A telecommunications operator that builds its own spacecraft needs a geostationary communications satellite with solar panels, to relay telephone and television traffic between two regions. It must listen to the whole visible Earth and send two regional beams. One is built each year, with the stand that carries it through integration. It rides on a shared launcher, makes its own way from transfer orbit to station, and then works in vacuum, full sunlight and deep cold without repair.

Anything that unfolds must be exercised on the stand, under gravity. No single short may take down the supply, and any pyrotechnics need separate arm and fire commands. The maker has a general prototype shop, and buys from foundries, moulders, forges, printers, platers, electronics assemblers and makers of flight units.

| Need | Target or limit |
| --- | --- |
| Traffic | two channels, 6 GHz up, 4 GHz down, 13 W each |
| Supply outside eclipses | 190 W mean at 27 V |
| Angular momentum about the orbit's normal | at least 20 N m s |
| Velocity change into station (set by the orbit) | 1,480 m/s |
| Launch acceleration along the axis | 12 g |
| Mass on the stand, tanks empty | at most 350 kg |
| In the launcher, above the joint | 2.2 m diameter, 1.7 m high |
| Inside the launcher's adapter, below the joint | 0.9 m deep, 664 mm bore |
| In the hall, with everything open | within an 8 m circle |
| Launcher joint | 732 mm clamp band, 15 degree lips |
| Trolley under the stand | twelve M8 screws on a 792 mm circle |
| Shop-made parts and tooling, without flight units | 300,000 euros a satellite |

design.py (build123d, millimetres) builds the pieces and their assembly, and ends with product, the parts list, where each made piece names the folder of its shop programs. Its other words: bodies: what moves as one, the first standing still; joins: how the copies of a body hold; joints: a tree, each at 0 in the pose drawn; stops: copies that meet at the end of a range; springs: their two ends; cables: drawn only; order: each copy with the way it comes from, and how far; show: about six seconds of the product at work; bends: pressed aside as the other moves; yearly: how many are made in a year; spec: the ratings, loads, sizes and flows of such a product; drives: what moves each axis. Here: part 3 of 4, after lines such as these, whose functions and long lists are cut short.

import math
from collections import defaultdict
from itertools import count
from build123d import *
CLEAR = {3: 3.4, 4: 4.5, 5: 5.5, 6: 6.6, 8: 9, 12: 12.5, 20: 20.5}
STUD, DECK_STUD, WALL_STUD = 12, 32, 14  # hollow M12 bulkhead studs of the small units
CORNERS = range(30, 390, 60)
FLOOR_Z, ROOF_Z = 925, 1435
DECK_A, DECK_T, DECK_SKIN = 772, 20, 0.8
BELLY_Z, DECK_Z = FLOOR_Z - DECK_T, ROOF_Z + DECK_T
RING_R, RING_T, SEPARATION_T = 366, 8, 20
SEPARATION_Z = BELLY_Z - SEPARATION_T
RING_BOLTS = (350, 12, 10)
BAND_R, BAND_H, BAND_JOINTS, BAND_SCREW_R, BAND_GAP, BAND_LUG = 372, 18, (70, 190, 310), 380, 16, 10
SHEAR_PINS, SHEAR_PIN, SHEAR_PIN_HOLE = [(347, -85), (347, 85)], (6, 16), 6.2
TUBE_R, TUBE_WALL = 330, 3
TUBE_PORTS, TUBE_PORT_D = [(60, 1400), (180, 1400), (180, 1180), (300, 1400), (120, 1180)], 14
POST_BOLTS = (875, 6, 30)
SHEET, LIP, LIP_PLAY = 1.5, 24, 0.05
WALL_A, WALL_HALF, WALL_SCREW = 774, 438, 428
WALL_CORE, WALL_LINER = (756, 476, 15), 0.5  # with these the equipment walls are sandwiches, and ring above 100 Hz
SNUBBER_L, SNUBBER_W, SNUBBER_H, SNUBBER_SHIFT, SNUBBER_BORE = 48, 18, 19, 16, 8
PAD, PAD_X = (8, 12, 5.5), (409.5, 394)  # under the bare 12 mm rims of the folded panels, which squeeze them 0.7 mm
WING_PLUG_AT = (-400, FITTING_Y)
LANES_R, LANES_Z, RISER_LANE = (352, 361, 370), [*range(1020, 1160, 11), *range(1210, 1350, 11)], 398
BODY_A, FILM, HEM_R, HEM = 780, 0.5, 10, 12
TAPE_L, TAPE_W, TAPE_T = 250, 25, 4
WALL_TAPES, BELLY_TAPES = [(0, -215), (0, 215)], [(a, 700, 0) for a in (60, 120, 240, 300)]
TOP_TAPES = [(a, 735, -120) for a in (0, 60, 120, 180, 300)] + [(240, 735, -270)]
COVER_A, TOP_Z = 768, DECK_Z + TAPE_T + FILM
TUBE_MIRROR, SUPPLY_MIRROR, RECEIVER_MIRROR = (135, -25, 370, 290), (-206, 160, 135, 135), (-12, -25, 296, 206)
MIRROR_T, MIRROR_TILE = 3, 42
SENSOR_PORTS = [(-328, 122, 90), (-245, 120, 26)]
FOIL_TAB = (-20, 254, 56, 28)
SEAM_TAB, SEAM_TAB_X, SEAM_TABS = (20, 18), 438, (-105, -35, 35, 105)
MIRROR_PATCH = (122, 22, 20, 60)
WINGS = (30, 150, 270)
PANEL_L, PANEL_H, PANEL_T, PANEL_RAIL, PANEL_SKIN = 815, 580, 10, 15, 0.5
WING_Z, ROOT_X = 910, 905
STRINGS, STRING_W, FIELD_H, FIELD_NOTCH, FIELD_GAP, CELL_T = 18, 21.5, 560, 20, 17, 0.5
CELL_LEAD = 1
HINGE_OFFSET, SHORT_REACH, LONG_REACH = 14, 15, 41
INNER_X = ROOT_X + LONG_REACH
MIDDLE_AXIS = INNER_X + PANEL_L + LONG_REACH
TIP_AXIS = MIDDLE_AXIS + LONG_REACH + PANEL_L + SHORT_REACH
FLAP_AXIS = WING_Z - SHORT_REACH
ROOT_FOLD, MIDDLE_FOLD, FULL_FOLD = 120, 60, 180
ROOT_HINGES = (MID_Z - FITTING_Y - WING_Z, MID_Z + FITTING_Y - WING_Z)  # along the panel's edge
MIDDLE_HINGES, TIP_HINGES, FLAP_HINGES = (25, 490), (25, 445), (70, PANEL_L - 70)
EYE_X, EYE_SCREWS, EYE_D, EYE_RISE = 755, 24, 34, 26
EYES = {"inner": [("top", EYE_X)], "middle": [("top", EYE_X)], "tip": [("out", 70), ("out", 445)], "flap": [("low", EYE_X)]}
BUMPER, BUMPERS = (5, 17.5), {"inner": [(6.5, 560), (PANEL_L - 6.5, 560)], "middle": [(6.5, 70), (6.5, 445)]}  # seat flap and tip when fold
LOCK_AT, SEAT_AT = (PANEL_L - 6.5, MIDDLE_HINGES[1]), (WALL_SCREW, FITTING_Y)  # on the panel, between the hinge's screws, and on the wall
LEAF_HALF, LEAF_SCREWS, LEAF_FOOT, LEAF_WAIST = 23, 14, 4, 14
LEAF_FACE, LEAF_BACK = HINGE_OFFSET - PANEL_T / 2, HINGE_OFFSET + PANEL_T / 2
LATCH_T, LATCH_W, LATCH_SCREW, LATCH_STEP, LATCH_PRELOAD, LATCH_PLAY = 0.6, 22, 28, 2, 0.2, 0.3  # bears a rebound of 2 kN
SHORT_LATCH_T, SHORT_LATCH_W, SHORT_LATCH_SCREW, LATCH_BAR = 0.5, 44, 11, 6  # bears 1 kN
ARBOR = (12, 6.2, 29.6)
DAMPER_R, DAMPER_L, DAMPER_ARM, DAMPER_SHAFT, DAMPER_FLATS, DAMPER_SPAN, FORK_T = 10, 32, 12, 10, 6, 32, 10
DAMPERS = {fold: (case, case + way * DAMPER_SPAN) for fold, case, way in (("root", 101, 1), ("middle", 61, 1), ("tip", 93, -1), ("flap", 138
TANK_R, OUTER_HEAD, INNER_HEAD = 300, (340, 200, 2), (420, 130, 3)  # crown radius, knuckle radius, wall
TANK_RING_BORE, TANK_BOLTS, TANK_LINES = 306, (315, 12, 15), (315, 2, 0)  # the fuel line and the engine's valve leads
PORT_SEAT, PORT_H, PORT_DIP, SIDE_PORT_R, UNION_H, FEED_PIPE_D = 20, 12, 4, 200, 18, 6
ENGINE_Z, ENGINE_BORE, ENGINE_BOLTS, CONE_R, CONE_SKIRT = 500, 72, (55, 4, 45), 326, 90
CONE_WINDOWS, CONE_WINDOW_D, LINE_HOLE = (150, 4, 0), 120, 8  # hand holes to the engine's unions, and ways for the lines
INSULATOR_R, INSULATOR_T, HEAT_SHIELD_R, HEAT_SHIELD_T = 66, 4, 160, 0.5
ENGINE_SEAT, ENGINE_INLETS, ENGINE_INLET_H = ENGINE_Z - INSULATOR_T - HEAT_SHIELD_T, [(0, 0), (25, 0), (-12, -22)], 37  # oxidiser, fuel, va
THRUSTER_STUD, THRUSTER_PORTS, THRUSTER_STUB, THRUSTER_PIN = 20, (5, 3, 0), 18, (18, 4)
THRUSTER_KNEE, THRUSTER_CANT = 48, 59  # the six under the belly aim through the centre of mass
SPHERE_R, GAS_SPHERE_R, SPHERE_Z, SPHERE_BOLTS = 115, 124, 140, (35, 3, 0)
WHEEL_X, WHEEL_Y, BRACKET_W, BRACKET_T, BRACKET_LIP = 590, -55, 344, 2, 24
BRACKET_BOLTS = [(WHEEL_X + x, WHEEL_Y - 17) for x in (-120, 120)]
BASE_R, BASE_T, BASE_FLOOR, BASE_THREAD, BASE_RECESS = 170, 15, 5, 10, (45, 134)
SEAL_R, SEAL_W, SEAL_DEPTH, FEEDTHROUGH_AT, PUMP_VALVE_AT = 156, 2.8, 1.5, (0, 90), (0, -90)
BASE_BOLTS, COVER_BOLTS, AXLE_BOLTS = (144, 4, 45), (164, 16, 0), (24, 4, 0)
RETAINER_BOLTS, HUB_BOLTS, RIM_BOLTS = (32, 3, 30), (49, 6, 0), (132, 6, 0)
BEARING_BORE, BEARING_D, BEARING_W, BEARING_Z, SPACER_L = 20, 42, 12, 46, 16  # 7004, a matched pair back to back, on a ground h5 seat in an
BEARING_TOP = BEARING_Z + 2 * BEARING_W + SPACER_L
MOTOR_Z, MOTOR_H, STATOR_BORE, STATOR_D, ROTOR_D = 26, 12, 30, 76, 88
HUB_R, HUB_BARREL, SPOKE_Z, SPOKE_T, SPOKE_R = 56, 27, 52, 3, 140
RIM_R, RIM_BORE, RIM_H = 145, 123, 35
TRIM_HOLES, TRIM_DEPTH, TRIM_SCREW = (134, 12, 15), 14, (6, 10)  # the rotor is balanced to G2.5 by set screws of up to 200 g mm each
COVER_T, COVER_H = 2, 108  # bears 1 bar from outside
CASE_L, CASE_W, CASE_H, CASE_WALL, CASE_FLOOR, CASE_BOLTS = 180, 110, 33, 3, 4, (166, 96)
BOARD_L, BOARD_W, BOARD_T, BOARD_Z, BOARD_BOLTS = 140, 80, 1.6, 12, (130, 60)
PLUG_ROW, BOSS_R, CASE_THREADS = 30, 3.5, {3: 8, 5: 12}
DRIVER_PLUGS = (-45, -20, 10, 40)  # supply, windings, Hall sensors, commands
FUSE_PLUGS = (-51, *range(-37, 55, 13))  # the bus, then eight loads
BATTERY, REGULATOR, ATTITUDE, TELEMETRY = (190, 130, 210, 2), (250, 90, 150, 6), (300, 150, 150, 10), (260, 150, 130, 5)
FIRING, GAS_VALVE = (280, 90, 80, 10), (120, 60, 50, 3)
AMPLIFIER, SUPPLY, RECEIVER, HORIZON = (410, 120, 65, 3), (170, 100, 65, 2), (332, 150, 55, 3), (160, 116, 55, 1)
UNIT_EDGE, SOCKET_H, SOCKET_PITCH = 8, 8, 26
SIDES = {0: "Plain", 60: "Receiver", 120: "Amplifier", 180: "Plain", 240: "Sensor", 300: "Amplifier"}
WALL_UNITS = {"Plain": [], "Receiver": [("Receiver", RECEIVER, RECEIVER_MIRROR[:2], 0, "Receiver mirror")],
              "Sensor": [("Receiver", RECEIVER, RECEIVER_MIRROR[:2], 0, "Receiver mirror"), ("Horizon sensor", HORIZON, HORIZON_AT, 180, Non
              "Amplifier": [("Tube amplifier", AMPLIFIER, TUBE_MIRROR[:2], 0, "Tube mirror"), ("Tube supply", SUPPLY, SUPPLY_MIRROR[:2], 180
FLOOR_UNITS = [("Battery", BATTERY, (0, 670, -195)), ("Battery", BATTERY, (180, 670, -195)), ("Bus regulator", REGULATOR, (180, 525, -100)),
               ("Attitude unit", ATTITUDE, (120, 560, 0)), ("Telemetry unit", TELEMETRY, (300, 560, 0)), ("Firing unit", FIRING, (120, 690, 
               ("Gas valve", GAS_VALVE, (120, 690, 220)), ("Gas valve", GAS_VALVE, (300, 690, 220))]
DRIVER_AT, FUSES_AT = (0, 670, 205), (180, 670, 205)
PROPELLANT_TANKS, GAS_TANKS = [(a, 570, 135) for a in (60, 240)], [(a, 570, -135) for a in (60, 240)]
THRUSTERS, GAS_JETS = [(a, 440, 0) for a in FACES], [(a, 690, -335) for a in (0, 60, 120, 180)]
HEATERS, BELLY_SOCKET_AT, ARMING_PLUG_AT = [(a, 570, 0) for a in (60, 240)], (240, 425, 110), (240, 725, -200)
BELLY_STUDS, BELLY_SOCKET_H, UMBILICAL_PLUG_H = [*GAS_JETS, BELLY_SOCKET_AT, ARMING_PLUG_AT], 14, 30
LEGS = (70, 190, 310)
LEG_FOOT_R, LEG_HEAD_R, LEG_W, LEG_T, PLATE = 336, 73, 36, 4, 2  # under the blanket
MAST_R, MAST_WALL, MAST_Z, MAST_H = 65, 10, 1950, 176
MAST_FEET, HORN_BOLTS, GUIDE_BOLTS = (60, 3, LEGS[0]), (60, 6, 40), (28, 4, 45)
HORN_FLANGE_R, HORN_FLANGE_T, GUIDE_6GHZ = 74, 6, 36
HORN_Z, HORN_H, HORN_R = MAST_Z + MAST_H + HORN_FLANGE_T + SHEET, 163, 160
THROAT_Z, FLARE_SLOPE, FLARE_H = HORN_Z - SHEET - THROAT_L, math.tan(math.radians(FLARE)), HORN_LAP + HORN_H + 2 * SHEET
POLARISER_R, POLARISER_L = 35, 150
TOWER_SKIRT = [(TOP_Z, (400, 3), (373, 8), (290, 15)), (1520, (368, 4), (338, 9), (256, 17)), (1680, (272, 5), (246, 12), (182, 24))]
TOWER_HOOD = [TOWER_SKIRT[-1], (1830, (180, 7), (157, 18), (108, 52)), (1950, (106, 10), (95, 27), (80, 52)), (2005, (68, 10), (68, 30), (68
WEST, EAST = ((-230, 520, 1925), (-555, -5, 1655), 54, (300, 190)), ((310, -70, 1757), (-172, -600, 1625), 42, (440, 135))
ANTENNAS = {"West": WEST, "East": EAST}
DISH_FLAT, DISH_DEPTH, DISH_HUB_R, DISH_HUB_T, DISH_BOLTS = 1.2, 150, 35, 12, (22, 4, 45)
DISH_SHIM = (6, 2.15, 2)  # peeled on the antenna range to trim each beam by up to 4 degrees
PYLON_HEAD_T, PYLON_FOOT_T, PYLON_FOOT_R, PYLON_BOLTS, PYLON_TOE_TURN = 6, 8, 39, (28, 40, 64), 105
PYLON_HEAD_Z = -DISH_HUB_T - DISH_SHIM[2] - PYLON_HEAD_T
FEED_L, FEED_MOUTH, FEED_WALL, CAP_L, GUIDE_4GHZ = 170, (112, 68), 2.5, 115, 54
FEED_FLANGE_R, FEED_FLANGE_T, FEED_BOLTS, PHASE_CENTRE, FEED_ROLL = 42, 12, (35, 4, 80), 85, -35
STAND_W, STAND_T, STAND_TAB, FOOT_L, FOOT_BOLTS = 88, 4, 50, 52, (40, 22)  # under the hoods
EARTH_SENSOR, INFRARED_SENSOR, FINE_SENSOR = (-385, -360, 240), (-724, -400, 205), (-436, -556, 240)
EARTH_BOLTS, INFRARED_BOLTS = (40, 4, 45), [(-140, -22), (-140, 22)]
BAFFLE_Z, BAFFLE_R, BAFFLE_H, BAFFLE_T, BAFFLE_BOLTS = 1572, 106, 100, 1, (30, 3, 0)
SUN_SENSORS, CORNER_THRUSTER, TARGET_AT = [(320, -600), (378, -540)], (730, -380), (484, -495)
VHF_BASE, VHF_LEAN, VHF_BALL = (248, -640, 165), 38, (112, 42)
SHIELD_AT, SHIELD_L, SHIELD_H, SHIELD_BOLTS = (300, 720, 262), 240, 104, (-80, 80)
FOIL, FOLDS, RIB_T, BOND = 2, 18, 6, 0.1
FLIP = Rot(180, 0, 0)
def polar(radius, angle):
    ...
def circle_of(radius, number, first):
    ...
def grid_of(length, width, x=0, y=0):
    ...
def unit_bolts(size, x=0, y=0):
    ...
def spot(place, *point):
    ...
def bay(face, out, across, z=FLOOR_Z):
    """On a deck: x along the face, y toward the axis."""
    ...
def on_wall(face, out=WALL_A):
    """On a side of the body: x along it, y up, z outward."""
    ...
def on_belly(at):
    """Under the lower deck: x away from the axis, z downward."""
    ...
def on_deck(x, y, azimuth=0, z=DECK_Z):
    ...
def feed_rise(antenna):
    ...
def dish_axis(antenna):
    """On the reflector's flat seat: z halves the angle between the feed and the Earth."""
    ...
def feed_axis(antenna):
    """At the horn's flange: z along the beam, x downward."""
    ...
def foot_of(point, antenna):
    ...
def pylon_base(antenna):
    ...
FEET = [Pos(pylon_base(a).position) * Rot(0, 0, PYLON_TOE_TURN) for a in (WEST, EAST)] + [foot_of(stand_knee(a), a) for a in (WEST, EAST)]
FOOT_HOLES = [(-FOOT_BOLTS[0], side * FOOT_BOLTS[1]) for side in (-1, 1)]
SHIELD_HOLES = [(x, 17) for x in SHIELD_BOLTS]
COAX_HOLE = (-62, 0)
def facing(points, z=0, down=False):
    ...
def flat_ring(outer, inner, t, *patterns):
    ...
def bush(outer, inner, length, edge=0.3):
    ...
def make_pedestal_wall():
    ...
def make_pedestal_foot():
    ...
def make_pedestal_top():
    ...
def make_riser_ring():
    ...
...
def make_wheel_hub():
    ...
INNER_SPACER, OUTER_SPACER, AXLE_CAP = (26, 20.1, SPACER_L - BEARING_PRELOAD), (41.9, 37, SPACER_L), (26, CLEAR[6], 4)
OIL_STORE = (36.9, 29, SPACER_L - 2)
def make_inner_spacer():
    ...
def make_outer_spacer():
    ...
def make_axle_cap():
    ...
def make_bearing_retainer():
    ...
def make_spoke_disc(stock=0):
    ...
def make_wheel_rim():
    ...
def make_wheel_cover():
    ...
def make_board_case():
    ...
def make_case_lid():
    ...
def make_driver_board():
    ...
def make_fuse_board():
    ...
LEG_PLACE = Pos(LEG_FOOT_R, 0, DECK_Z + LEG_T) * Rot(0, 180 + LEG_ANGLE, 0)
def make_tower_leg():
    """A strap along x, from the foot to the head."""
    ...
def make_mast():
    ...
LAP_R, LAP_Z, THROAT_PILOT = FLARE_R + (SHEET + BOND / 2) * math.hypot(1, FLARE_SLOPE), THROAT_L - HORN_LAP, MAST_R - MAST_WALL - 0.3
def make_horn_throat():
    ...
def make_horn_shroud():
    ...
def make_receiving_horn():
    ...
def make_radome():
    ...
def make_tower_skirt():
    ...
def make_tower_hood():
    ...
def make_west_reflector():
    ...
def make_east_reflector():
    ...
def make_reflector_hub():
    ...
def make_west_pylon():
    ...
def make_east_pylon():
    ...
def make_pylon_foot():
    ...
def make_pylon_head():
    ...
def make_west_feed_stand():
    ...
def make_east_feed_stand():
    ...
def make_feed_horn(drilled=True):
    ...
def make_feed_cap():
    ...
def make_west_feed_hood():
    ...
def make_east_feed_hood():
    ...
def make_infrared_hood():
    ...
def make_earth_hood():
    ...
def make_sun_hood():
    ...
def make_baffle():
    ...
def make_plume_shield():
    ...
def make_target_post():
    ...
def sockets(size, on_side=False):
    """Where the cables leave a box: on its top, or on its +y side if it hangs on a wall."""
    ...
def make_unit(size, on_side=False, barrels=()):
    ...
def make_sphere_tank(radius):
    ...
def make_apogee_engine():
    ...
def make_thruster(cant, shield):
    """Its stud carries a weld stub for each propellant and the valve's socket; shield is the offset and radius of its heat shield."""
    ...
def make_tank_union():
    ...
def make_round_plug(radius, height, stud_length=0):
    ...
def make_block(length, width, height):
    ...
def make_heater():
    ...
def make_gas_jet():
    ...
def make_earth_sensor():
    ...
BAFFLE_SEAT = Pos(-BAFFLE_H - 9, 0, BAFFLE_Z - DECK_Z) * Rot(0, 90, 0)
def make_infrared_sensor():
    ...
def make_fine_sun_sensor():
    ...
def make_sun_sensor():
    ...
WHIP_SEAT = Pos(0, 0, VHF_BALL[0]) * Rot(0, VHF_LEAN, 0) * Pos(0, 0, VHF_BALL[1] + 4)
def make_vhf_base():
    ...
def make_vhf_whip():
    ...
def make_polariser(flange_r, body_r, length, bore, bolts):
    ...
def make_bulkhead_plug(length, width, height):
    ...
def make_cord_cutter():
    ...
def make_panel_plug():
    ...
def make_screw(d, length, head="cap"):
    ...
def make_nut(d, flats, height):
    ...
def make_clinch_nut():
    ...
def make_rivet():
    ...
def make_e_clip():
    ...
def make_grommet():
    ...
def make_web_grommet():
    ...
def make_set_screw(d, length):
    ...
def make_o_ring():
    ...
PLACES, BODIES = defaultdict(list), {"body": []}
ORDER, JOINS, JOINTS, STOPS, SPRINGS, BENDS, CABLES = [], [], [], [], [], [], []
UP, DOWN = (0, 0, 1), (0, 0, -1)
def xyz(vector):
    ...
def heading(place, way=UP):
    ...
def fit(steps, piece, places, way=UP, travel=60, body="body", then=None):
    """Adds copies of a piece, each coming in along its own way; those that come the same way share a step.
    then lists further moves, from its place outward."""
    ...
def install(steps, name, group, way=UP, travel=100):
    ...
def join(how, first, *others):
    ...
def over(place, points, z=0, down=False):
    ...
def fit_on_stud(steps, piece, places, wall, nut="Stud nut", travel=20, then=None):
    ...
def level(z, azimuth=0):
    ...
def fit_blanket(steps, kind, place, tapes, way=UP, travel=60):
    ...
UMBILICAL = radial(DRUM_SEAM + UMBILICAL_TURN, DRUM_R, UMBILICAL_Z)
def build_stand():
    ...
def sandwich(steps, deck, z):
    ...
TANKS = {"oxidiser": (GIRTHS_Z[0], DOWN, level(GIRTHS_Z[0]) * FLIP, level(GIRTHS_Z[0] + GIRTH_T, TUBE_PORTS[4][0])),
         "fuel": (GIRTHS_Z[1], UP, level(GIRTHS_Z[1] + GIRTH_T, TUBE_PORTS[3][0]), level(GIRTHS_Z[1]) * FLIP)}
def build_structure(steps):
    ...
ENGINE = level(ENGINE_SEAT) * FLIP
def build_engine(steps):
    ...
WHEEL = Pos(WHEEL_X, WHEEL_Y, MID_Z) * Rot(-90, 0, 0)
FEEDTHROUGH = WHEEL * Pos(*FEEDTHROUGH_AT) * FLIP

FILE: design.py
def build_wheel(steps):
    at, axis, rotor, rim, unit = lambda z: WHEEL * level(z), heading(WHEEL), [], [], []
    hub = fit(rotor, "Wheel hub", WHEEL, body="rotor")
    for z in (BEARING_TOP - BEARING_W, BEARING_Z):
        rings = [fit([], "Bearing inner ring", at(z)), fit([], "Bearing outer ring", at(z), body="rotor")]
        rotor.append({"put": rings, "from": heading(WHEEL, DOWN), "travel": 70})
        if z > BEARING_Z:
            join("glue", fit(rotor, "Outer spacer", at(z - SPACER_L), DOWN, body="rotor"), fit(rotor, "Oil store", at(z - SPACER_L + 1), DOWN, body="rotor"))
            fit(rotor, "Inner spacer", at(z - SPACER_L), DOWN)
    fit(rotor, "Bearing retainer", at(BEARING_Z - PLATE), DOWN, body="rotor")
    fit(rotor, "Button screw M3x6", over(WHEEL, circle_of(*RETAINER_BOLTS), BEARING_Z - PLATE, True), body="rotor")
    join("glue", hub, fit(rotor, "Motor rotor", at(MOTOR_Z), DOWN, body="rotor"))
    fit(rim, "Wheel rim", at(SPOKE_Z), body="rotor")
    fit(rim, "Spoke disc", at(SPOKE_Z), DOWN, body="rotor")
    fit(rim, "Screw M4x12", over(WHEEL, circle_of(*RIM_BOLTS), SPOKE_Z, True), body="rotor")
    install(rotor, "flywheel", rim, axis)
    fit(rotor, "Screw M4x12", over(WHEEL, circle_of(*HUB_BOLTS), SPOKE_Z + SPOKE_T), body="rotor")
    fit(rotor, "Trim screw", over(WHEEL, circle_of(*TRIM_HOLES)[::4], SPOKE_Z + RIM_H), body="rotor")
    fit(unit, "Wheel base", WHEEL)
    fit_on_stud(unit, "Feedthrough", [FEEDTHROUGH], BASE_FLOOR)
    fit_on_stud(unit, "Pump-out valve", [WHEEL * Pos(*PUMP_VALVE_AT) * FLIP], BASE_FLOOR)
    axle = fit(unit, "Wheel axle", WHEEL)
    fit(unit, "Screw M4x12", over(WHEEL, circle_of(*AXLE_BOLTS), AXLE_FLANGE[1]))
    join("glue", axle, fit(unit, "Motor stator", at(MOTOR_Z), travel=80))
    install(unit, "rotor", rotor, axis)
    fit(unit, "Axle cap", at(BEARING_TOP))
    fit(unit, "Screw M6x16", at(BEARING_TOP + AXLE_CAP[2]))
    fit(unit, "Wheel seal", at(BASE_T - SEAL_DEPTH / 2), travel=100)
    fit(unit, "Wheel cover", at(BASE_T + COVER_H) * FLIP, DOWN, 110)
    fit(unit, "Screw M4x12", over(WHEEL, circle_of(*COVER_BOLTS), BASE_T + COVER_T))
    fit(unit, "Wheel bracket", WHEEL * FLIP)
    fit(unit, "Screw M5x10", over(WHEEL, circle_of(*BASE_BOLTS), -BRACKET_T, True))
    install(steps, "momentum wheel", unit, (1, 0, 0), 400)
    fit(steps, "Button screw M5x30", facing(BRACKET_BOLTS, BELLY_Z, True))
    fit(steps, "Nut M5", facing(BRACKET_BOLTS, FLOOR_Z + BRACKET_T), travel=15, then=[(0, -40, 0), (0, 0, 600)])
    JOINTS.append({"name": "wheel", "type": "hinge", "on": "body", "moves": "rotor", "at": xyz(at(BEARING_Z).position), "axis": axis})


def build_equipment(steps):
    for board, place in (("Driver board", bay(*DRIVER_AT)), ("Fuse board", bay(*FUSES_AT))):
        group = []
        fit(group, "Board case", place)
        fit(group, board, place * level(BOARD_Z))
        fit(group, "Button screw M3x8", over(place, grid_of(*BOARD_BOLTS), BOARD_Z + BOARD_T))
        fit(group, "Case lid", place * level(CASE_H))
        fit(group, "Button screw M3x8", over(place, grid_of(*CASE_BOLTS), CASE_H + SHEET))
        install(steps, board.lower(), group)
    for piece, _, at in FLOOR_UNITS:
        fit(steps, piece, bay(*at))
    join("glue", "Lower skin-2", *fit(steps, "Heater", [bay(*at) for at in HEATERS]))
    fit(steps, "Propellant tank", [bay(*at) for at in PROPELLANT_TANKS])
    fit(steps, "Nitrogen tank", [bay(*at) for at in GAS_TANKS])
    fit(steps, "Button screw M5x30", facing(lower_deck_bolts(), BELLY_Z, True))
    tapes = fit(steps, "Blanket tape", [bay(*at, BELLY_Z) * FLIP for at in BELLY_TAPES])
    join("glue", "Lower skin-1", *tapes)
    fit_blanket(steps, "Belly", level(BELLY_Z - TAPE_T - FILM), tapes, DOWN, 860)
    under_wheel, *others = map(on_belly, THRUSTERS)
    fit_on_stud(steps, "Thruster", [under_wheel], DECK_T, "Thruster nut", 35, then=[(450, 0, 0)])
    fit_on_stud(steps, "Thruster", others, DECK_T, "Thruster nut", 35)
    for piece, spots in (("Gas jet", GAS_JETS), ("Belly socket", [BELLY_SOCKET_AT]), ("Arming plug", [ARMING_PLUG_AT])):
        fit_on_stud(steps, piece, [bay(*at, BELLY_Z) * FLIP for at in spots], DECK_T)


def bolt_foot(steps, foot, points, t):
    fit(steps, "Button screw M5x30", over(foot, points, -DECK_T, True), travel=40)
    fit(steps, "Nut M5", over(foot, points, t), travel=12)


def build_antenna_deck(steps):
    deck = []
    sandwich(deck, "Upper", ROOF_Z)
    join("glue", "Upper core-1", *fit(deck, "Deck grommet", facing(deck_ways(), ROOF_Z)))
    tapes = fit(deck, "Blanket tape", [bay(*at, DECK_Z) for at in TOP_TAPES])
    join("glue", "Upper skin-2", *tapes)
    blanket = fit_blanket(deck, "Top", level(TOP_Z - FILM), tapes)
    for piece, at, bolts in (("Earth sensor", EARTH_SENSOR, circle_of(*EARTH_BOLTS)), ("Infrared sensor", INFRARED_SENSOR, INFRARED_BOLTS), ("Target post", TARGET_AT, [(0, 0)])):
        fit(deck, piece, on_deck(*at))
        fit(deck, "Button screw M5x30", over(on_deck(*at), bolts, -DECK_T, True))
    seat = on_deck(*INFRARED_SENSOR) * BAFFLE_SEAT
    fit(deck, "Baffle", seat * level(BAFFLE_T))
    fit(deck, "Button screw M4x10", over(seat, circle_of(*BAFFLE_BOLTS), BAFFLE_T))
    for piece, spots in (("Sun sensor", SUN_SENSORS), ("Fine sun sensor", [FINE_SENSOR]), ("VHF base", [VHF_BASE])):
        fit_on_stud(deck, piece, [on_deck(*at) for at in spots], DECK_T)
    fit_on_stud(deck, "Axial thruster", [on_deck(*CORNER_THRUSTER)], DECK_T, "Thruster nut", 35)
    shield = bay(*SHIELD_AT, DECK_Z)
    fit(deck, "Plume shield", shield * Rot(0, 0, 180) * Rot(90, 0, 0), (0, 1, 0))
    bolt_foot(deck, shield, SHIELD_HOLES, PLATE)
    for (side, antenna), foot in zip(ANTENNAS.items(), FEET):
        group, axis = [], dish_axis(antenna)
        tube = fit(group, f"{side} pylon", pylon_base(antenna) * level(PYLON_FOOT_T))
        plate, head = fit(group, "Pylon foot", foot, DOWN), fit(group, "Pylon head", axis * level(PYLON_HEAD_Z))
        join("weld", tube, plate, head)
        join("glue", head, *fit(group, "Reflector shim", over(axis, circle_of(*DISH_BOLTS), PYLON_HEAD_Z + PYLON_HEAD_T)))
        install(deck, f"{side.lower()} pylon", group)
        fit(deck, "Button screw M5x30", over(foot, grid_of(*PYLON_BOLTS), -DECK_T, True), travel=40)
    horns = []
    for (side, antenna), foot in zip(ANTENNAS.items(), FEET[2:]):
        group, axis = [], feed_axis(antenna) * level(0, FEED_ROLL)
        horns.append(fit(group, "Feed horn", axis))
        fit(group, f"{side} feed stand", foot * Rot(0, -90, 0))
        fit(group, "Feed polariser", axis * level(-STAND_T), DOWN, 20)
        fit(group, "Screw M4x16", over(axis, circle_of(*FEED_BOLTS), -STAND_T - 6, True), travel=25)
        install(deck, f"{side.lower()} feed", group)
        bolt_foot(deck, foot, FOOT_HOLES, STAND_T)
    install(steps, "antenna deck", deck)
    join("glue", "Upper skin-1", *[f"Web-{k + 1}" for k in range(len(CORNERS))])
    fit(steps, "Button screw M6x35", facing(circle_of(*POST_BOLTS), DECK_Z))
    feet = [polar(RING_BOLTS[0], a) for a in LEGS]
    fit(steps, "Button screw M5x30", facing([p for p in circle_of(*RING_BOLTS) if p not in feet] + BRACKET_BOLTS, DECK_Z))
    fit(steps, "Nut M5", facing(BRACKET_BOLTS, ROOF_Z - BRACKET_T, True), travel=15, then=[(0, 40, 0), (500, 0, 0)])

    tripod, horn = [], []
    fit(tripod, "Mast", level(MAST_Z))
    fit(tripod, "Tower leg", [Rot(0, 0, a) * LEG_PLACE for a in LEGS], (-1, 0, 0))
    fit(tripod, "Screw M4x12", facing(circle_of(*MAST_FEET), MAST_Z - LEG_T, True), travel=25)
    install(steps, "tripod", tripod)
    fit(steps, "Button screw M5x30", facing(feet, DECK_Z + LEG_T), travel=40)
    skirt = fit(steps, "Tower skirt", level(TOWER_SKIRT[0][0]), travel=700)
    join("glue", blanket, skirt)
    join("sew", skirt, fit(steps, "Tower hood", level(TOWER_HOOD[0][0]), travel=500))
    throat = fit(horn, "Horn throat", level(THROAT_Z))
    fit(horn, "Receive polariser", level(THROAT_Z), DOWN)
    fit(horn, "Screw M4x16", facing(circle_of(*GUIDE_BOLTS), THROAT_Z - 6, True))
    install(steps, "horn", horn, travel=300)
    shroud = fit(steps, "Horn shroud", level(HORN_Z))
    fit(steps, "Screw M4x16", facing(circle_of(*HORN_BOLTS), HORN_Z))
    cone = fit(steps, "Receiving horn", level(THROAT_Z + LAP_Z), travel=200)
    join("glue", cone, throat, shroud, fit(steps, "Radome", level(HORN_Z + HORN_H + SHEET)))  # silver-filled epoxy in the throat

    for side, antenna in ANTENNAS.items():
        group, axis = [], dish_axis(antenna)
        shell = fit(group, f"{side} reflector", axis * Rot(0, 0, antenna[2]))
        join("glue", shell, fit(group, "Reflector hub", axis * level(-DISH_HUB_T), DOWN))
        install(steps, f"{side.lower()} reflector", group, travel=60)
        fit(steps, "Screw M4x16", over(axis, circle_of(*DISH_BOLTS), PYLON_HEAD_Z, True), travel=20)
    for (side, antenna), feed_horn in zip(ANTENNAS.items(), horns):
        axis = feed_axis(antenna)
        hood = fit(steps, f"{side} feed hood", foot_of(axis.position, antenna) * level(TOP_Z - DECK_Z), heading(Rot(0, -feed_rise(antenna), 0)), 350)
        join("glue", hood, blanket, feed_horn)
        join("glue", feed_horn, fit(steps, "Feed cap", axis * level(FEED_L - CAP_L, FEED_ROLL), travel=CAP_L + 2))
    for piece, at, sensor in (("Infrared hood", INFRARED_SENSOR, "Infrared sensor-1"), ("Sun hood", FINE_SENSOR, "Fine sun sensor-1"), ("Earth hood", EARTH_SENSOR, "Earth sensor-1")):
        join("glue", fit(steps, piece, on_deck(*at, TOP_Z), travel=350), blanket, sensor)
    fit(steps, "VHF whip", on_deck(*VHF_BASE) * WHIP_SEAT, travel=20)


def build_sides(steps):
    for face, kind in SIDES.items():
        group, inside, outside = [], on_wall(face), on_wall(face, WALL_A + SHEET)
        wall = fit(group, f"{kind} wall", inside)
        lips = [(FLOOR_Z + LIP_PLAY + SHEET, False), (ROOF_Z - LIP_PLAY - SHEET, True)]
        join("press", wall, *fit(group, "Clinch nut", [p for lip in lips for p in facing(lip_screws([face]), *lip)], travel=10))
        if WALL_UNITS[kind]:
            core = fit(group, f"{kind} core", inside * level(-WALL_CORE[2]), DOWN)
            join("glue", core, wall, fit(group, f"{kind} liner", inside * level(-WALL_CORE[2] - WALL_LINER), DOWN))
        for piece, size, middle, angle, mirror_piece in WALL_UNITS[kind]:
            fit(group, piece, inside * Pos(*middle) * Rot(0, 180, angle))
            fit(group, "Button screw M4x10", over(outside, unit_bolts(size, *middle)))
            if mirror_piece:
                join("glue", wall, fit(group, mirror_piece, outside * Pos(*middle)))
        beside_wing = (face - 30) % 360 in WINGS
        fitting, = fit_on_stud(group, "Wing socket" if beside_wing else "Cord cutter", [outside * Pos(*WING_PLUG_AT)], SHEET)
        tapes = fit(group, "Blanket tape", over(outside, WALL_TAPES))
        join("glue", wall, *tapes)
        install(steps, f"wall {face}", group, heading(inside), 120)
        padded = [(x, y) for x, y in WALL_SCREWS if y and (x > 0 or not beside_wing) and (x, y) != SEAT_AT]
        fit(steps, "Button screw M4x10", over(outside, [p for p in WALL_SCREWS if p not in [*padded, SEAT_AT]]))
        fit(steps, "Button screw M4x25", facing(lip_screws([face]), DECK_Z) + facing(lip_screws([face]), BELLY_Z, True), travel=30)
        for x, y in padded:
            block = fit(steps, "Snubber", outside * Pos(x, y) * Rot(0, 0, 0 if x > 0 else 180)) if x > 0 or y < 0 else fitting
            pad = fit(steps, "Snubber pad", outside * Pos(math.copysign(PAD_X[x > 0 and not beside_wing], x), y, SNUBBER_H))
            join("glue", block, pad)
        fit(steps, "Screw M4x20", over(outside, padded, SNUBBER_H / 2))
        blanket = fit_blanket(steps, kind, on_wall(face, BODY_A - FILM), tapes)
        fit(steps, "Launch seat", over(outside, [SEAT_AT]))
        fit(steps, "Screw M4x20", over(outside, [SEAT_AT], SNUBBER_H / 2))
        if not beside_wing:
            join("glue", blanket, *fit(steps, "Seam tab", over(on_wall(face, BODY_A), [(SEAM_TAB_X, y) for y in SEAM_TABS])))
        if kind == "Sensor":
            join("glue", "Receiver mirror-2", fit(steps, "Mirror patch", outside * Pos(*MIRROR_PATCH[:2], MIRROR_T)))
            join("glue", blanket, fit(steps, "Foil tab", on_wall(face, BODY_A) * Pos(*FOIL_TAB[:2])))


def panel_at(x, z):
    return Pos(x, PANEL_T / 2, z) * Rot(90, 0, 0)


# Panels: place in the wing, harness plugs
PANELS = {"inner": (panel_at(INNER_X, WING_Z), [("in", 280), ("out", 350), ("low", 320)]),
          "middle": (panel_at(MIDDLE_AXIS + LONG_REACH, WING_Z), [("in", 170), ("out", 320)]),
          "tip": (panel_at(TIP_AXIS + SHORT_REACH, WING_Z), [("in", 150)]),
          "flap": (panel_at(INNER_X, FLAP_AXIS - SHORT_REACH - PANEL_H), [("top", 490)])}
# Folds: name, fixed side, moving side, their leaves, range, hinges (x toward the moving panel, y the side it folds to)
FOLDS_OF_WING = [
    ("root", "body", "inner", "Short leaf", "Root leaf", ROOT_FOLD, [Pos(ROOT_X, HINGE_OFFSET, WING_Z + z) for z in ROOT_HINGES]),
    ("flap", "inner", "flap", "Short leaf", "Short leaf", FULL_FOLD,
     [Plane((INNER_X + x, -HINGE_OFFSET, FLAP_AXIS), x_dir=DOWN, z_dir=(-1, 0, 0)).location for x in FLAP_HINGES]),
    ("middle", "inner", "middle", "Middle leaf", "Middle leaf", MIDDLE_FOLD, [Pos(MIDDLE_AXIS, HINGE_OFFSET, WING_Z + z) for z in MIDDLE_HINGES]),
    ("tip", "middle", "tip", "Short leaf", "Short leaf", FULL_FOLD, [Pos(TIP_AXIS, -HINGE_OFFSET, WING_Z + z) * FLIP for z in TIP_HINGES])]
OTHER_LEAF = Rot(0, 180, 0)
FIRST_HINGES = {"root": ROOT_HINGES[0], "middle": MIDDLE_HINGES[0], "tip": TIP_HINGES[0], "flap": FLAP_HINGES[0]}


def fit_leaves(steps, piece, places, body):
    seat = LEAF_FOOT - (SHORT_REACH if piece == "Short leaf" else LONG_REACH)
    leaves = fit(steps, piece, places, (1, 0, 0), 40, body)
    fit(steps, "Screw M4x12", [p * Pos(seat, -HINGE_OFFSET, side * LEAF_SCREWS) * Rot(0, 90, 0) for p in places for side in (-1, 1)], body=body)
    return leaves


def fit_damper(fold, hinge, sides):
    """The case goes on the fixed side and the fork on the moving one; each side is its steps, its body and its kind of leaf."""
    case, fork = DAMPERS[fold]
    place = hinge * level(math.copysign(case - FIRST_HINGES[fold], fork - case))
    for (steps, body, leaf), piece, at in zip(sides, ("Damper case", "Damper fork"), (place, place * level(DAMPER_SPAN) * OTHER_LEAF)):
        along = lambda x: at * Pos(x, -HINGE_OFFSET) * Rot(0, 90, 0)
        if leaf != "Short leaf":
            fit(steps, "Damper spacer", along(-LONG_REACH), body=body)
        fit(steps, piece, at, (1, 0, 0), 40, body)
        if piece == "Damper case":
            steps[-1]["put"].append(fit([], "Damper shaft", at, body=sides[1][1]))
        fit(steps, "Screw M4x12" if leaf == "Short leaf" else "Screw M4x40", along(LEAF_FOOT - SHORT_REACH), body=body)

def build_wing(letter, azimuth):
    wing, groups, plugs = Rot(0, 0, azimuth), {"body": ORDER}, {}
    link = lambda panel: panel if panel == "body" else f"{panel} panel {letter}"
    for panel, (at, edges) in PANELS.items():
        steps, body, place = groups.setdefault(panel, []), link(panel), wing * at
        middle, locked = place * Pos(PANEL_L / 2, PANEL_H / 2), panel in ("inner", "middle")
        frame = fit(steps, f"{panel.title()} frame", place, body=body)
        back = fit(steps, "Pierced skin" if locked else "Panel skin", middle * level(-PANEL_SKIN), DOWN, body=body)
        if locked:
            join("glue", frame, *fit(steps, "Launch cone", over(place, [LOCK_AT], -PANEL_SKIN, True), body=body))
        core = fit(steps, "Panel core", middle, body=body)
        front = fit(steps, "Panel skin", middle * level(PANEL_T), body=body)
        for skin, z, way in ((back, -PANEL_SKIN - CELL_T, DOWN), (front, PANEL_T + PANEL_SKIN, UP)):
            fields = over(middle, [(side * (STRINGS * STRING_W + FIELD_GAP) / 2, 0) for side in (-1, 1)], z)
            join("glue", skin, frame, core, *fit(steps, "Cell field", fields, way, body=body))
        join("glue", front, *fit(steps, "Panel bumper", over(place, BUMPERS.get(panel, []), PANEL_T + PANEL_SKIN), body=body))
        for eye in EYES[panel]:
            fit(steps, "Hold-down eye", place * on_edge(*eye) * Rot(90, 0, 0) * level(-PANEL_T / 2), (0, 1, 0), body=body)
            fit(steps, "Screw M4x12", over(place * on_edge(*eye), [(-EYE_SCREWS, 0), (EYE_SCREWS, 0)], LEAF_FOOT), body=body)
        plugs[panel] = [place * on_edge(*edge) for edge in edges]
        join("glue", frame, *fit(steps, "Panel plug", plugs[panel], body=body))
        wire_panel(body, middle * level(PANEL_T / 2), plugs[panel])
    leaves = [(fit_leaves(groups[on], fixed, [wing * h for h in hinges], link(on)), fit_leaves(groups[moves], moving, [wing * h * OTHER_LEAF for h in hinges], link(moves)))
              for _, on, moves, fixed, moving, _, hinges in FOLDS_OF_WING]
    for name, on, moves, fixed, moving, _, hinges in FOLDS_OF_WING:
        fit_damper(name, wing * hinges[0], [(groups[on], link(on), fixed), (groups[moves], link(moves), moving)])
    feeds = {"root": on_wall(azimuth + 30, WALL_A + SHEET) * Pos(*WING_PLUG_AT, 6), "flap": plugs["inner"][2], "middle": plugs["inner"][1], "tip": plugs["middle"][1]}
    for (name, on, moves, _, leaf, fold, hinges), (fixed, moving) in zip(FOLDS_OF_WING, leaves):
        name, parent, child, hinges = f"{name} {letter}", link(on), link(moves), [wing * h for h in hinges]
        install(ORDER, child, groups[moves], heading(hinges[0], (1, 0, 0)))
        coils = fit([], "Hinge spring", hinges, body=parent)
        ORDER.append({"put": coils + fit([], "Spring arbor", [h * level(-ARBOR[2] / 2) for h in hinges], body=parent), "from": heading(hinges[0], (0.6, 0.8, 0)), "travel": 40})
        outward = [h if Vector(heading(h)).dot(h.position - other.position) > 0 else h * FLIP for h, other in zip(hinges, hinges[::-1])]
        fit(ORDER, "Hinge pin", outward, travel=55, body=parent)
        fit(ORDER, "E-clip", [Plane(spot(u, 0, 0, GROOVE_Z - 0.75), heading(h, (-0.6, -0.8, 0)), heading(u)).location for u, h in zip(outward, hinges)], (-1, 0, 0), 15, parent)
        JOINTS.append({"name": name, "type": "hinge", "on": parent, "moves": child, "at": xyz(hinges[0].position), "axis": heading(hinges[0]), "range": [0, fold]})
        STOPS.extend({"joint": name, "at": end, "between": [fixed[0], moving[0]]} for end in (0, fold))
        piece, screw, x, t = (("Short latch", "Button screw M3x8", SHORT_LATCH_SCREW, SHORT_LATCH_T) if leaf == "Short leaf" else
                              ("Latch spring", "Button screw M4x10", LATCH_SCREW, LATCH_T))
        back = hinges[0] * OTHER_LEAF * Pos(0, -LEAF_BACK) * Rot(90, 0, 0)
        latch = fit(ORDER, piece, back, travel=5, body=child)
        fit(ORDER, screw, back * Pos(-x, 0, t), travel=20, body=child)
        JOINTS[-1]["holds_by"] = [latch, fixed[0]]
        BENDS.append([latch, fixed[0]])
        SPRINGS.extend({"copy": coil, "from": [parent, xyz(spot(h, *spring_leg(-1)[1]))], "to": [child, xyz(spot(h, *spring_leg(1)[1]))]} for coil, h in zip(coils, hinges))
        hinge_loop(parent, feeds[name[:-2]], child, plugs[moves][0], hinges[0])


# The harness and the pipes. Pipes go in as short lengths and are orbital welded in place; all are laced to the grommet in each web
def wire_panel(body, middle, plugs):
    """Plus and minus: from field to field on each face, and round the frame's edge to the plugs."""
    def wire(place, *stations):
        CABLES.append({"d": CELL_LEAD, "finish": "#c9b79a plastic", "through": [[body, xyz(spot(place, *point)), heading(place, way)] for point, way in stations]})

    lift = PANEL_T / 2 + PANEL_SKIN + CELL_T + CELL_LEAD / 2
    for face in (-1, 1):
        for pole in (-1, 1):
            wire(middle, *[((end * (FIELD_GAP / 2 + 4), pole * (FIELD_H / 2 - 30), face * lift), (1, 0, 0)) for end in (-1, 1)])
            for plug in plugs if face > 0 else plugs[:1]:
                wire(plug * Pos(6 * pole, 0), ((0, face * 4.5, 4), (0, face, 0)), ((0, face * (lift + 2), 0), DOWN), ((0, face * lift, -18), DOWN))


def hinge_loop(parent, first, child, second, hinge):
    """The array's leads run along the hinge line, where folding only twists them."""
    start, end, axis = spot(first, 0, 0, SOCKET_H / 2), spot(second, 0, 0, SOCKET_H / 2), Vector(heading(hinge))
    way = axis * math.copysign(1, (end - start).dot(axis))
    middle = hinge.position + axis * ((start + end) / 2 - hinge.position).dot(axis)
    stations = [(parent, start + way * (9 if parent == "body" else 12)), (parent, middle - way * 20), (child, middle + way * 20), (child, end - way * 12)]
    CABLES.append({"d": 3, "finish": "#c9b79a plastic", "through": [[body, xyz(point), xyz(way)] for body, point in stations]})


def lay(corners, d, finish):
    """A run through corners, each rounded as far as its straights allow."""
    corners = [Vector(c) for c in corners]
    through = [(corners[0], corners[1] - corners[0])]
    for before, corner, after in zip(corners, corners[1:], corners[2:]):
        come, go = corner - before, after - corner
        cut = min(6 * d, 0.48 * come.length, 0.48 * go.length)
        if come.get_angle(go) > 20:
            through += [(corner - come.normalized() * cut, come), (corner + go.normalized() * cut, go)]
        else:
            through.append((corner, come.normalized() + go.normalized()))
    through.append((corners[-1], corners[-1] - corners[-2]))
    CABLES.append({"d": d, "finish": finish, "through": [["body", xyz(point), xyz(way.normalized())] for point, way in through]})


LANES = count()
POWER, SIGNAL, VALVES = (4, "white plastic"), (3, "#d8c070 plastic"), (5, "#d8c070 plastic")  # sheathed twisted pairs
BUS = (5, "white plastic")  # a power pair in a second sleeve of 0.5 mm, since no fuse protects it
COAX, PIPE, FEED_PIPE = (3.6, "#a8703c plastic"), (4, "titanium"), (FEED_PIPE_D, "titanium")


def connect(first, second, kind):
    """Joins two leads by the next free lane of the ring harness round the thrust tube."""
    lane = next(LANES)
    radius, z = LANES_R[lane // len(LANES_Z)], LANES_Z[7 * lane % len(LANES_Z)]
    start, end = [math.degrees(math.atan2(lead[-1].Y, lead[-1].X)) for lead in (first, second)]
    start, end = [60 * round(a / 60) + max(-19, min(19, a - 60 * round(a / 60))) for a in (start, end)]
    sweep = (end - start + 180) % 360 - 180
    drop = lambda lead, a: [(*polar(RISER_LANE, a), height) for height in (lead[-1].Z, z)] if abs(lead[-1].Z - z) > 35 else [(*polar(RISER_LANE, a), lead[-1].Z)]
    if abs(sweep) < 6:
        ring = [(*polar(RISER_LANE, a), lead[-1].Z) for lead, a in ((first, start), (second, end))]
    else:
        stations = math.ceil(abs(sweep) / 15)
        ring = drop(first, start) + [(*polar(radius, start + sweep * k / stations), z) for k in range(stations + 1)] + drop(second, end)[::-1]
    lay(first + ring + second[::-1], *kind)


def lead(place, height=0, length=40):
    return [spot(place, 0, 0, height), spot(place, 0, 0, height + length)]


def build_harness():
    def leads(piece, size, on_side=False, length=40):
        return [[lead(place * s, SOCKET_H, length) for s in sockets(size, on_side)] for place in PLACES[piece]]

    def through_tube(port, *inside):
        return [Vector(p) for p in inside] + [Vector(*polar(r, port[0]), port[1]) for r in (TUBE_R - 45, TUBE_R + 25)]

    meridian = lambda azimuth, *points: [(*polar(r, azimuth), z) for r, z in points]
    over_tank, past_tank = [(150, 1490), (205, 1456), (255, 1410)], [(TANK_LINES[0], 945), (TANK_LINES[0], 690)]
    (regulator,), (attitude,), (telemetry,) = leads("Bus regulator", REGULATOR), leads("Attitude unit", ATTITUDE), leads("Telemetry unit", TELEMETRY)
    receivers, tubes, supplies = leads("Receiver", RECEIVER, True, 60), leads("Tube amplifier", AMPLIFIER, True), leads("Tube supply", SUPPLY, True)
    header = lambda at, row, length: [lead(bay(*at) * Pos(x, PLUG_ROW), BOARD_Z + BOARD_T, length) for x in row]
    fuses, driver = header(FUSES_AT, FUSE_PLUGS, 220), header(DRIVER_AT, DRIVER_PLUGS, 55)
    below_deck = lambda at: lead(Pos(*at[:2], DECK_Z) * FLIP, DECK_STUD, 60)
    (firing,), gas_valves = leads("Firing unit", FIRING, length=75), leads("Gas valve", GAS_VALVE, length=110)
    above_belly = lambda at, length: lead(on_belly(at) * FLIP, DECK_STUD, length)
    for socket, inlet in zip(PLACES["Wing socket"] + PLACES["Cord cutter"], regulator[:3] + firing[:3]):
        connect(lead(socket * FLIP, WALL_STUD, 26) + [spot(socket, 60, 0, -85)], inlet, POWER)
    for (bus, pyro), inlet, tap_off in zip(leads("Battery", BATTERY), regulator[3:], firing[3:]):
        connect(bus, inlet, POWER)
        connect(pyro, tap_off, POWER)
    connect(telemetry[4], firing[5], SIGNAL)
    connect(above_belly(ARMING_PLUG_AT, 310), firing[6], POWER)
    connect(regulator[5], fuses[0], BUS)
    for fuse, load in zip(fuses[1:], (supplies[0][0], supplies[1][0], receivers[0][0], receivers[1][0], attitude[0], telemetry[0], driver[0])):
        connect(fuse, load, POWER)
    for at in HEATERS:
        connect(fuses[8], lead(bay(*at), SOCKET_H, 300), POWER)
    connect(attitude[1], driver[3], SIGNAL)
    connect(attitude[2], telemetry[1], SIGNAL)
    for plug, side, kind in ((driver[1], -1, POWER), (driver[2], 1, SIGNAL)):
        connect(plug, lead(FEEDTHROUGH * Pos(0, 4 * side), 14) + [spot(FEEDTHROUGH, -165, 4 * side, 60)], kind)
    lay([spot(WHEEL, 0, *p) for p in ((FEEDTHROUGH_AT[1], WALL_STUD), (FEEDTHROUGH_AT[1] - 4, 22), (60, 19), (38, 18), (33, MOTOR_Z))], 2, SIGNAL[1])
    sensors = [leads("Horizon sensor", HORIZON, True, 26)[0][0]] + [below_deck(at) for at in (*SUN_SENSORS, FINE_SENSOR)]
    sensors += [lead(Pos(*at, DECK_Z) * FLIP, 0, 90) for at in sensor_leads()]
    for sensor, inlet in zip(sensors, attitude[3:]):
        connect(sensor, inlet, SIGNAL)
    connect(below_deck(VHF_BASE), telemetry[2], COAX)
    for k, (antenna, foot) in enumerate(zip((WEST, EAST), FEET[2:])):
        port, tail = TUBE_PORTS[k], feed_axis(antenna)
        down = meridian(port[0], (10, THROAT_Z - POLARISER_L), (10, THROAT_Z - POLARISER_L - 60), (110, DECK_Z + 90), *over_tank)
        connect(through_tube(port, *down), receivers[k][1], COAX)
        connect(receivers[k][2], tubes[k][0], COAX)
        connect(supplies[k][1], tubes[k][1], POWER)
        connect([spot(tail, 30, 0, -35), spot(foot, *COAX_HOLE, 22), spot(foot, *COAX_HOLE, -85)], tubes[k][2], COAX)
    connect(above_belly(BELLY_SOCKET_AT, 50), telemetry[3], POWER)
    lay([*lead(on_belly(BELLY_SOCKET_AT), BELLY_SOCKET_H + UMBILICAL_PLUG_H, 25), spot(UMBILICAL, -70, 0, 15), spot(UMBILICAL, -45, 0, 15)], *POWER)
    oxidiser, fuel, valves = [lead(ENGINE * Pos(*inlet) * FLIP, ENGINE_INLET_H, 40)[::-1] for inlet in ENGINE_INLETS]
    connect(through_tube(TUBE_PORTS[2], *valves[::-1], *meridian(TUBE_PORTS[2][0], *past_tank[::-1], (TUBE_R - 45, 1010))), firing[7], VALVES)

    # The thrust settles the propellants, so each tank is drawn from at its floor and takes nitrogen under its roof.
    # Each has a nitrogen sphere and a valve block of its own, and stays sealed off until that block is fired open
    outlet = lambda at: lead(bay(*at), SPHERE_Z + (GAS_SPHERE_R if at in GAS_TANKS else SPHERE_R) + 25)
    union = lambda port: lead(port, 0, PORT_H + UNION_H + 30)
    dip_tube = lambda rim: [spot(rim, 0, 0, head_depth(INNER_HEAD) - 6), spot(rim * INNER_PORT, 0, 0, -50), union(rim * INNER_PORT)[1]]
    (*_, floor, oxidiser_roof), (*_, roof, fuel_floor) = TANKS.values()
    drain = union(floor * OUTER_PORT)
    loop = [(-50, -50, drain[1].Z), (0, -100, drain[1].Z), (50, -50, oxidiser[0].Z)]  # takes up the tank's swelling
    lay(drain + loop + oxidiser, *FEED_PIPE)
    lay(dip_tube(fuel_floor) + meridian(0, (TANK_LINES[0], 1030), *past_tank) + fuel, *FEED_PIPE)
    gas_lines = [through_tube(TUBE_PORTS[4], *dip_tube(oxidiser_roof), *meridian(TUBE_PORTS[4][0], (TUBE_R - 45, 1100))),
                 through_tube(TUBE_PORTS[3], *union(roof * OUTER_PORT), *meridian(TUBE_PORTS[3][0], (70, DECK_Z + 120), *over_tank))]
    for sphere, (inlet, out, squib), line, trigger in zip(GAS_TANKS, gas_valves, gas_lines, firing[8:]):
        connect(outlet(sphere), inlet, FEED_PIPE)
        connect(out, line, FEED_PIPE)
        connect(trigger, squib, POWER)

    # Oxidiser, fuel and valve leads run from thruster to thruster, with a welded tee over each stub; nitrogen and valve leads to each jet
    for k, (kind, source) in enumerate(((PIPE, outlet(PROPELLANT_TANKS[0])), (PIPE, outlet(PROPELLANT_TANKS[1])), (VALVES, attitude[9]))):
        port = Pos(*circle_of(*THRUSTER_PORTS)[k])
        chain = [source] + [lead(place * port * FLIP, DECK_STUD + THRUSTER_STUB, 41 - 9 * k) for place in PLACES["Thruster"] + PLACES["Axial thruster"]]
        for first, second in zip(chain, chain[1:]):
            connect(first, second, kind)
    jets = [lead(place * FLIP, DECK_STUD, 310) for place in PLACES["Gas jet"]]
    for jet, tank in zip(jets, (0, 0, 1, 1)):
        connect(outlet(GAS_TANKS[tank]), jet, PIPE)
        connect(attitude[9], jet, VALVES)


def lay_out():
    steps = []
    build_stand()
    build_structure(steps)
    build_engine(steps)
    build_wheel(steps)
    build_equipment(steps)
    build_antenna_deck(steps)
    build_sides(steps)
    install(ORDER, "satellite", steps, travel=860)
    bands = [level(SEPARATION_Z, a + 60) for a in BAND_JOINTS]
    for band in fit(ORDER, "Clamp band", bands, (1, 0, 0), 20, then=[(0, 0, -160), (900, 0, 0)]):
        join("clamp", band, "Separation ring-1", "Drum flange-1")
    fit(ORDER, "Screw M6x35", [band * band_lug(-1) * level(BAND_LUG) for band in bands], travel=40)
    fit(ORDER, "Umbilical plug", on_belly(BELLY_SOCKET_AT) * level(BELLY_SOCKET_H), travel=20)
    for letter, azimuth in zip("ABC", WINGS):
        build_wing(letter, azimuth)
    build_harness()


def copies(piece, shape):
    return [place * shape for place in PLACES[piece]]


if __name__ == "__main__":
    lay_out()
    assembly = Compound(children=[
        *copies("Pedestal wall", make_pedestal_wall()),  # Pedestal wall
        *copies("Pedestal foot", make_pedestal_foot()),  # Pedestal foot
        *copies("Pedestal top", make_pedestal_top()),  # Pedestal top
        *copies("Riser ring", make_riser_ring()),  # Riser ring
        *copies("Table plate", make_table_plate()),  # Table plate
        *copies("Drum", make_drum()),  # Drum
        *copies("Drum foot", make_drum_foot()),  # Drum foot
        *copies("Drum collar", make_drum_collar()),  # Drum collar
        *copies("Seam strap", make_seam_strap()),  # Seam strap
        *copies("Collar strap", make_collar_strap()),  # Collar strap
        *copies("Drum flange", make_drum_flange()),  # Drum flange
        *copies("Separation ring", make_separation_ring()),  # Separation ring
        *copies("Lower skin", make_lower_skin()),  # Lower skin
        *copies("Upper skin", make_upper_skin()),  # Upper skin
        *copies("Thrust tube", make_thrust_tube()),  # Thrust tube
        *copies("Tube ring", make_tube_ring()),  # Tube ring
        *copies("Tank ring", make_tank_ring()),  # Tank ring
        *copies("Web", make_web()),  # Web
        *copies("Corner post", make_corner_post()),  # Corner post
        *copies("Plain wall", make_plain_wall()),  # Plain wall
        *copies("Amplifier wall", make_amplifier_wall()),  # Amplifier wall
        *copies("Receiver wall", make_receiver_wall()),  # Receiver wall
        *copies("Sensor wall", make_sensor_wall()),  # Sensor wall
        *copies("Amplifier liner", make_amplifier_liner()),  # Amplifier liner
        *copies("Receiver liner", make_receiver_liner()),  # Receiver liner
        *copies("Sensor liner", make_sensor_liner()),  # Sensor liner
        *copies("Snubber", make_snubber()),  # Snubber
        *copies("Plain blanket", make_plain_blanket()),  # Plain blanket
        *copies("Amplifier blanket", make_amplifier_blanket()),  # Amplifier blanket
        *copies("Receiver blanket", make_receiver_blanket()),  # Receiver blanket
        *copies("Sensor blanket", make_sensor_blanket()),  # Sensor blanket
        *copies("Top blanket", make_top_blanket()),  # Top blanket
        *copies("Belly blanket", make_belly_blanket()),  # Belly blanket
        *copies("Foil tab", make_foil_tab()),  # Foil tab
        *copies("Seam tab", make_seam_tab()),  # Seam tab
        *copies("Mirror patch", make_mirror_patch()),  # Mirror patch
        *copies("Inner frame", make_inner_frame()),  # Inner frame
        *copies("Middle frame", make_middle_frame()),  # Middle frame
        *copies("Tip frame", make_tip_frame()),  # Tip frame
        *copies("Flap frame", make_flap_frame()),  # Flap frame
        *copies("Panel skin", make_panel_skin()),  # Panel skin
        *copies("Short leaf", make_short_leaf()),  # Short leaf
        *copies("Root leaf", make_root_leaf()),  # Root leaf
        *copies("Middle leaf", make_middle_leaf()),  # Middle leaf
        *copies("Hinge pin", make_hinge_pin()),  # Hinge pin
        *copies("Spring arbor", make_spring_arbor()),  # Spring arbor
        *copies("Hinge spring", make_hinge_spring()),  # Hinge spring
        *copies("Latch spring", make_latch_spring()),  # Latch spring
        *copies("Short latch", make_short_latch()),  # Short latch
        *copies("Damper fork", make_damper_fork()),  # Damper fork
        *copies("Damper spacer", make_damper_spacer()),  # Damper spacer
        *copies("Hold-down eye", make_hold_down_eye()),  # Hold-down eye
        *copies("Tank dome", make_tank_dome()),  # Tank dome
        *copies("Inner dome", make_inner_dome()),  # Inner dome
        *copies("Girth ring", make_girth_ring()),  # Girth ring
        *copies("Tank port", make_tank_port()),  # Tank port
        *copies("Engine cone", make_engine_cone()),  # Engine cone
        *copies("Heat shield", make_heat_shield()),  # Heat shield
        *copies("Wheel bracket", make_wheel_bracket()),  # Wheel bracket
        *copies("Wheel base", make_wheel_base()),  # Wheel base
        *copies("Wheel axle", make_wheel_axle()),  # Wheel axle
        *copies("Wheel hub", make_wheel_hub()),  # Wheel hub
        *copies("Inner spacer", make_inner_spacer()),  # Inner spacer
        *copies("Outer spacer", make_outer_spacer()),  # Outer spacer
        *copies("Axle cap", make_axle_cap()),  # Axle cap
        *copies("Bearing retainer", make_bearing_retainer()),  # Bearing retainer
        *copies("Spoke disc", make_spoke_disc()),  # Spoke disc
        *copies("Wheel rim", make_wheel_rim()),  # Wheel rim
        *copies("Wheel cover", make_wheel_cover()),  # Wheel cover
        *copies("Board case", make_board_case()),  # Board case
        *copies("Case lid", make_case_lid()),  # Case lid
        *copies("Driver board", make_driver_board()),  # Driver board
        *copies("Fuse board", make_fuse_board()),  # Fuse board
        *copies("Tower leg", make_tower_leg()),  # Tower leg
        *copies("Mast", make_mast()),  # Mast
        *copies("Horn throat", make_horn_throat()),  # Horn throat
        *copies("Horn shroud", make_horn_shroud()),  # Horn shroud
        *copies("Receiving horn", make_receiving_horn()),  # Receiving horn
        *copies("Radome", make_radome()),  # Radome
        *copies("Tower skirt", make_tower_skirt()),  # Tower skirt
        *copies("Tower hood", make_tower_hood()),  # Tower hood
        *copies("West reflector", make_west_reflector()),  # West reflector
        *copies("East reflector", make_east_reflector()),  # East reflector
        *copies("Reflector hub", make_reflector_hub()),  # Reflector hub
        *copies("West pylon", make_west_pylon()),  # West pylon
        *copies("East pylon", make_east_pylon()),  # East pylon
        *copies("Pylon foot", make_pylon_foot()),  # Pylon foot
        *copies("Pylon head", make_pylon_head()),  # Pylon head
        *copies("West feed stand", make_west_feed_stand()),  # West feed stand
        *copies("East feed stand", make_east_feed_stand()),  # East feed stand
        *copies("Feed horn", make_feed_horn()),  # Feed horn
        *copies("Feed cap", make_feed_cap()),  # Feed cap
        *copies("West feed hood", make_west_feed_hood()),  # West feed hood
        *copies("East feed hood", make_east_feed_hood()),  # East feed hood
        *copies("Infrared hood", make_infrared_hood()),  # Infrared hood
        *copies("Earth hood", make_earth_hood()),  # Earth hood
        *copies("Sun hood", make_sun_hood()),  # Sun hood
        *copies("Baffle", make_baffle()),  # Baffle
        *copies("Plume shield", make_plume_shield()),  # Plume shield
        *copies("Target post", make_target_post()),  # Target post
        *copies("Launch seat", make_launch_seat()),  # Launch seat
        *copies("Launch cone", make_launch_cone()),  # Launch cone
        *copies("Pierced skin", make_pierced_skin()),  # Pierced skin
        *copies("Lower core", make_lower_core()),  # Lower core
        *copies("Upper core", make_upper_core()),  # Upper core
        *copies("Panel core", make_panel_core()),  # Panel core
        *copies("Amplifier core", wall_layer("Amplifier", WALL_CORE[2])),  # Amplifier core
        *copies("Receiver core", wall_layer("Receiver", WALL_CORE[2])),  # Receiver core
        *copies("Sensor core", wall_layer("Sensor", WALL_CORE[2])),  # Sensor core
        *copies("Damper case", make_damper_case()),  # Damper case
        *copies("Damper shaft", make_damper_shaft()),  # Damper shaft
        *copies("Snubber pad", make_block(*PAD)),  # Snubber pad
        *copies("Panel bumper", make_round_plug(*BUMPER)),  # Panel bumper
        *copies("Clamp band", make_clamp_band()),  # Clamp band
        *copies("Cell field", make_cell_field()),  # Cell field
        *copies("Panel plug", make_panel_plug()),  # Panel plug
        *copies("Wing socket", make_bulkhead_plug(18, 18, 14)),  # Wing socket
        *copies("Feedthrough", make_bulkhead_plug(20, 20, 14)),  # Feedthrough
        *copies("Pump-out valve", make_bulkhead_plug(20, 20, 22)),  # Pump-out valve
        *copies("Cord cutter", make_cord_cutter()),  # Cord cutter
        *copies("Umbilical socket", make_bulkhead_plug(90, 56, 30)),  # Umbilical socket
        *copies("Belly socket", make_round_plug(14, BELLY_SOCKET_H, DECK_STUD)),  # Belly socket
        *copies("Umbilical plug", make_round_plug(12, UMBILICAL_PLUG_H)),  # Umbilical plug
        *copies("Arming plug", make_round_plug(20, 55, DECK_STUD)),  # Arming plug
        *copies("Grommet", make_grommet()),  # Grommet
        *copies("Deck grommet", flat_ring(CLEAR[STUD] / 2 - 0.05, 4, DECK_T)),  # Deck grommet
        *copies("Line bush", flat_ring((LINE_HOLE - BOND) / 2, FEED_PIPE_D / 2, SEPARATION_T + DECK_T)),  # Line bush
        *copies("Web grommet", make_web_grommet()),  # Web grommet
        *copies("Reflector shim", flat_ring(*DISH_SHIM)),  # Reflector shim
        *copies("Blanket tape", make_blanket_tape()),  # Blanket tape
        *copies("Plain quilt", side_quilt()),  # Plain quilt
        *copies("Amplifier quilt", side_quilt([TUBE_MIRROR, SUPPLY_MIRROR])),  # Amplifier quilt
        *copies("Receiver quilt", side_quilt([RECEIVER_MIRROR])),  # Receiver quilt
        *copies("Sensor quilt", side_quilt([RECEIVER_MIRROR], SENSOR_PORTS)),  # Sensor quilt
        *copies("Top quilt", deck_quilt(make_top_blanket(), TOP_TAPES)),  # Top quilt
        *copies("Belly quilt", deck_quilt(make_belly_blanket(), BELLY_TAPES)),  # Belly quilt
        *copies("Tube mirror", mirror_field(TUBE_MIRROR)),  # Tube mirror
        *copies("Supply mirror", mirror_field(SUPPLY_MIRROR)),  # Supply mirror
        *copies("Receiver mirror", mirror_field(RECEIVER_MIRROR)),  # Receiver mirror
        *copies("Apogee engine", make_apogee_engine()),  # Apogee engine
        *copies("Thruster", make_thruster(THRUSTER_CANT, (30, 60))),  # Thruster
        *copies("Axial thruster", make_thruster(0, (0, 40))),  # Axial thruster
        *copies("Engine insulator", flat_ring(INSULATOR_R, ENGINE_BORE / 2, INSULATOR_T, (ENGINE_BOLTS, CLEAR[5]))),  # Engine insulator
        *copies("Tank union", make_tank_union()),  # Tank union
        *copies("Gas valve", make_unit(GAS_VALVE)),  # Gas valve
        *copies("Heater", make_heater()),  # Heater
        *copies("Gas jet", make_gas_jet()),  # Gas jet
        *copies("Propellant tank", make_sphere_tank(SPHERE_R)),  # Propellant tank
        *copies("Nitrogen tank", make_sphere_tank(GAS_SPHERE_R)),  # Nitrogen tank
        *copies("Motor stator", flat_ring(STATOR_D / 2, STATOR_BORE / 2, MOTOR_H)),  # Motor stator
        *copies("Motor rotor", flat_ring(ROTOR_D / 2, STATOR_D / 2 + 0.6, MOTOR_H)),  # Motor rotor
        *copies("Battery", make_unit(BATTERY)),  # Battery
        *copies("Bus regulator", make_unit(REGULATOR)),  # Bus regulator
        *copies("Attitude unit", make_unit(ATTITUDE)),  # Attitude unit
        *copies("Telemetry unit", make_unit(TELEMETRY)),  # Telemetry unit
        *copies("Firing unit", make_unit(FIRING)),  # Firing unit
        *copies("Tube amplifier", make_unit(AMPLIFIER, True)),  # Tube amplifier
        *copies("Tube supply", make_unit(SUPPLY, True)),  # Tube supply
        *copies("Receiver", make_unit(RECEIVER, True)),  # Receiver
        *copies("Horizon sensor", make_unit(HORIZON, True, SENSOR_PORTS)),  # Horizon sensor
        *copies("Earth sensor", make_earth_sensor()),  # Earth sensor
        *copies("Infrared sensor", make_infrared_sensor()),  # Infrared sensor
        *copies("Fine sun sensor", make_fine_sun_sensor()),  # Fine sun sensor
        *copies("Sun sensor", make_sun_sensor()),  # Sun sensor
        *copies("VHF base", make_vhf_base()),  # VHF base
        *copies("VHF whip", make_vhf_whip()),  # VHF whip
        *copies("Feed polariser", make_polariser(FEED_FLANGE_R, 30, 45, GUIDE_4GHZ, FEED_BOLTS)),  # Feed polariser
        *copies("Receive polariser", make_polariser(POLARISER_R, 21, POLARISER_L, GUIDE_6GHZ, GUIDE_BOLTS)),  # Receive polariser
        *copies("Bearing inner ring", flat_ring(13.5, BEARING_BORE / 2, BEARING_W)),  # Bearing inner ring
        *copies("Bearing outer ring", flat_ring(BEARING_D / 2, 13.8, BEARING_W)),  # Bearing outer ring
        *copies("Oil store", bush(*OIL_STORE)),  # Oil store
        *copies("Trim screw", make_set_screw(*TRIM_SCREW)),  # Trim screw
        *copies("Shear pin", flat_ring(SHEAR_PIN[0] / 2, 0, SHEAR_PIN[1])),  # Shear pin
        *copies("Clinch nut", make_clinch_nut()),  # Clinch nut
        *copies("Wheel seal", make_o_ring()),  # Wheel seal
        *copies("E-clip", make_e_clip()),  # E-clip
        *copies("Rivet", make_rivet()),  # Rivet
        *copies("Nut M5", make_nut(5, 8, 4.7)),  # Nut M5
        *copies("Stud nut", make_nut(STUD, 18, 6)),  # Stud nut
        *copies("Thruster nut", make_nut(THRUSTER_STUD, 30, 10)),  # Thruster nut
        *copies("Screw M4x12", make_screw(4, 12)),  # Screw M4x12
        *copies("Screw M4x16", make_screw(4, 16)),  # Screw M4x16
        *copies("Screw M4x20", make_screw(4, 20)),  # Screw M4x20
        *copies("Screw M4x40", make_screw(4, 40)),  # Screw M4x40
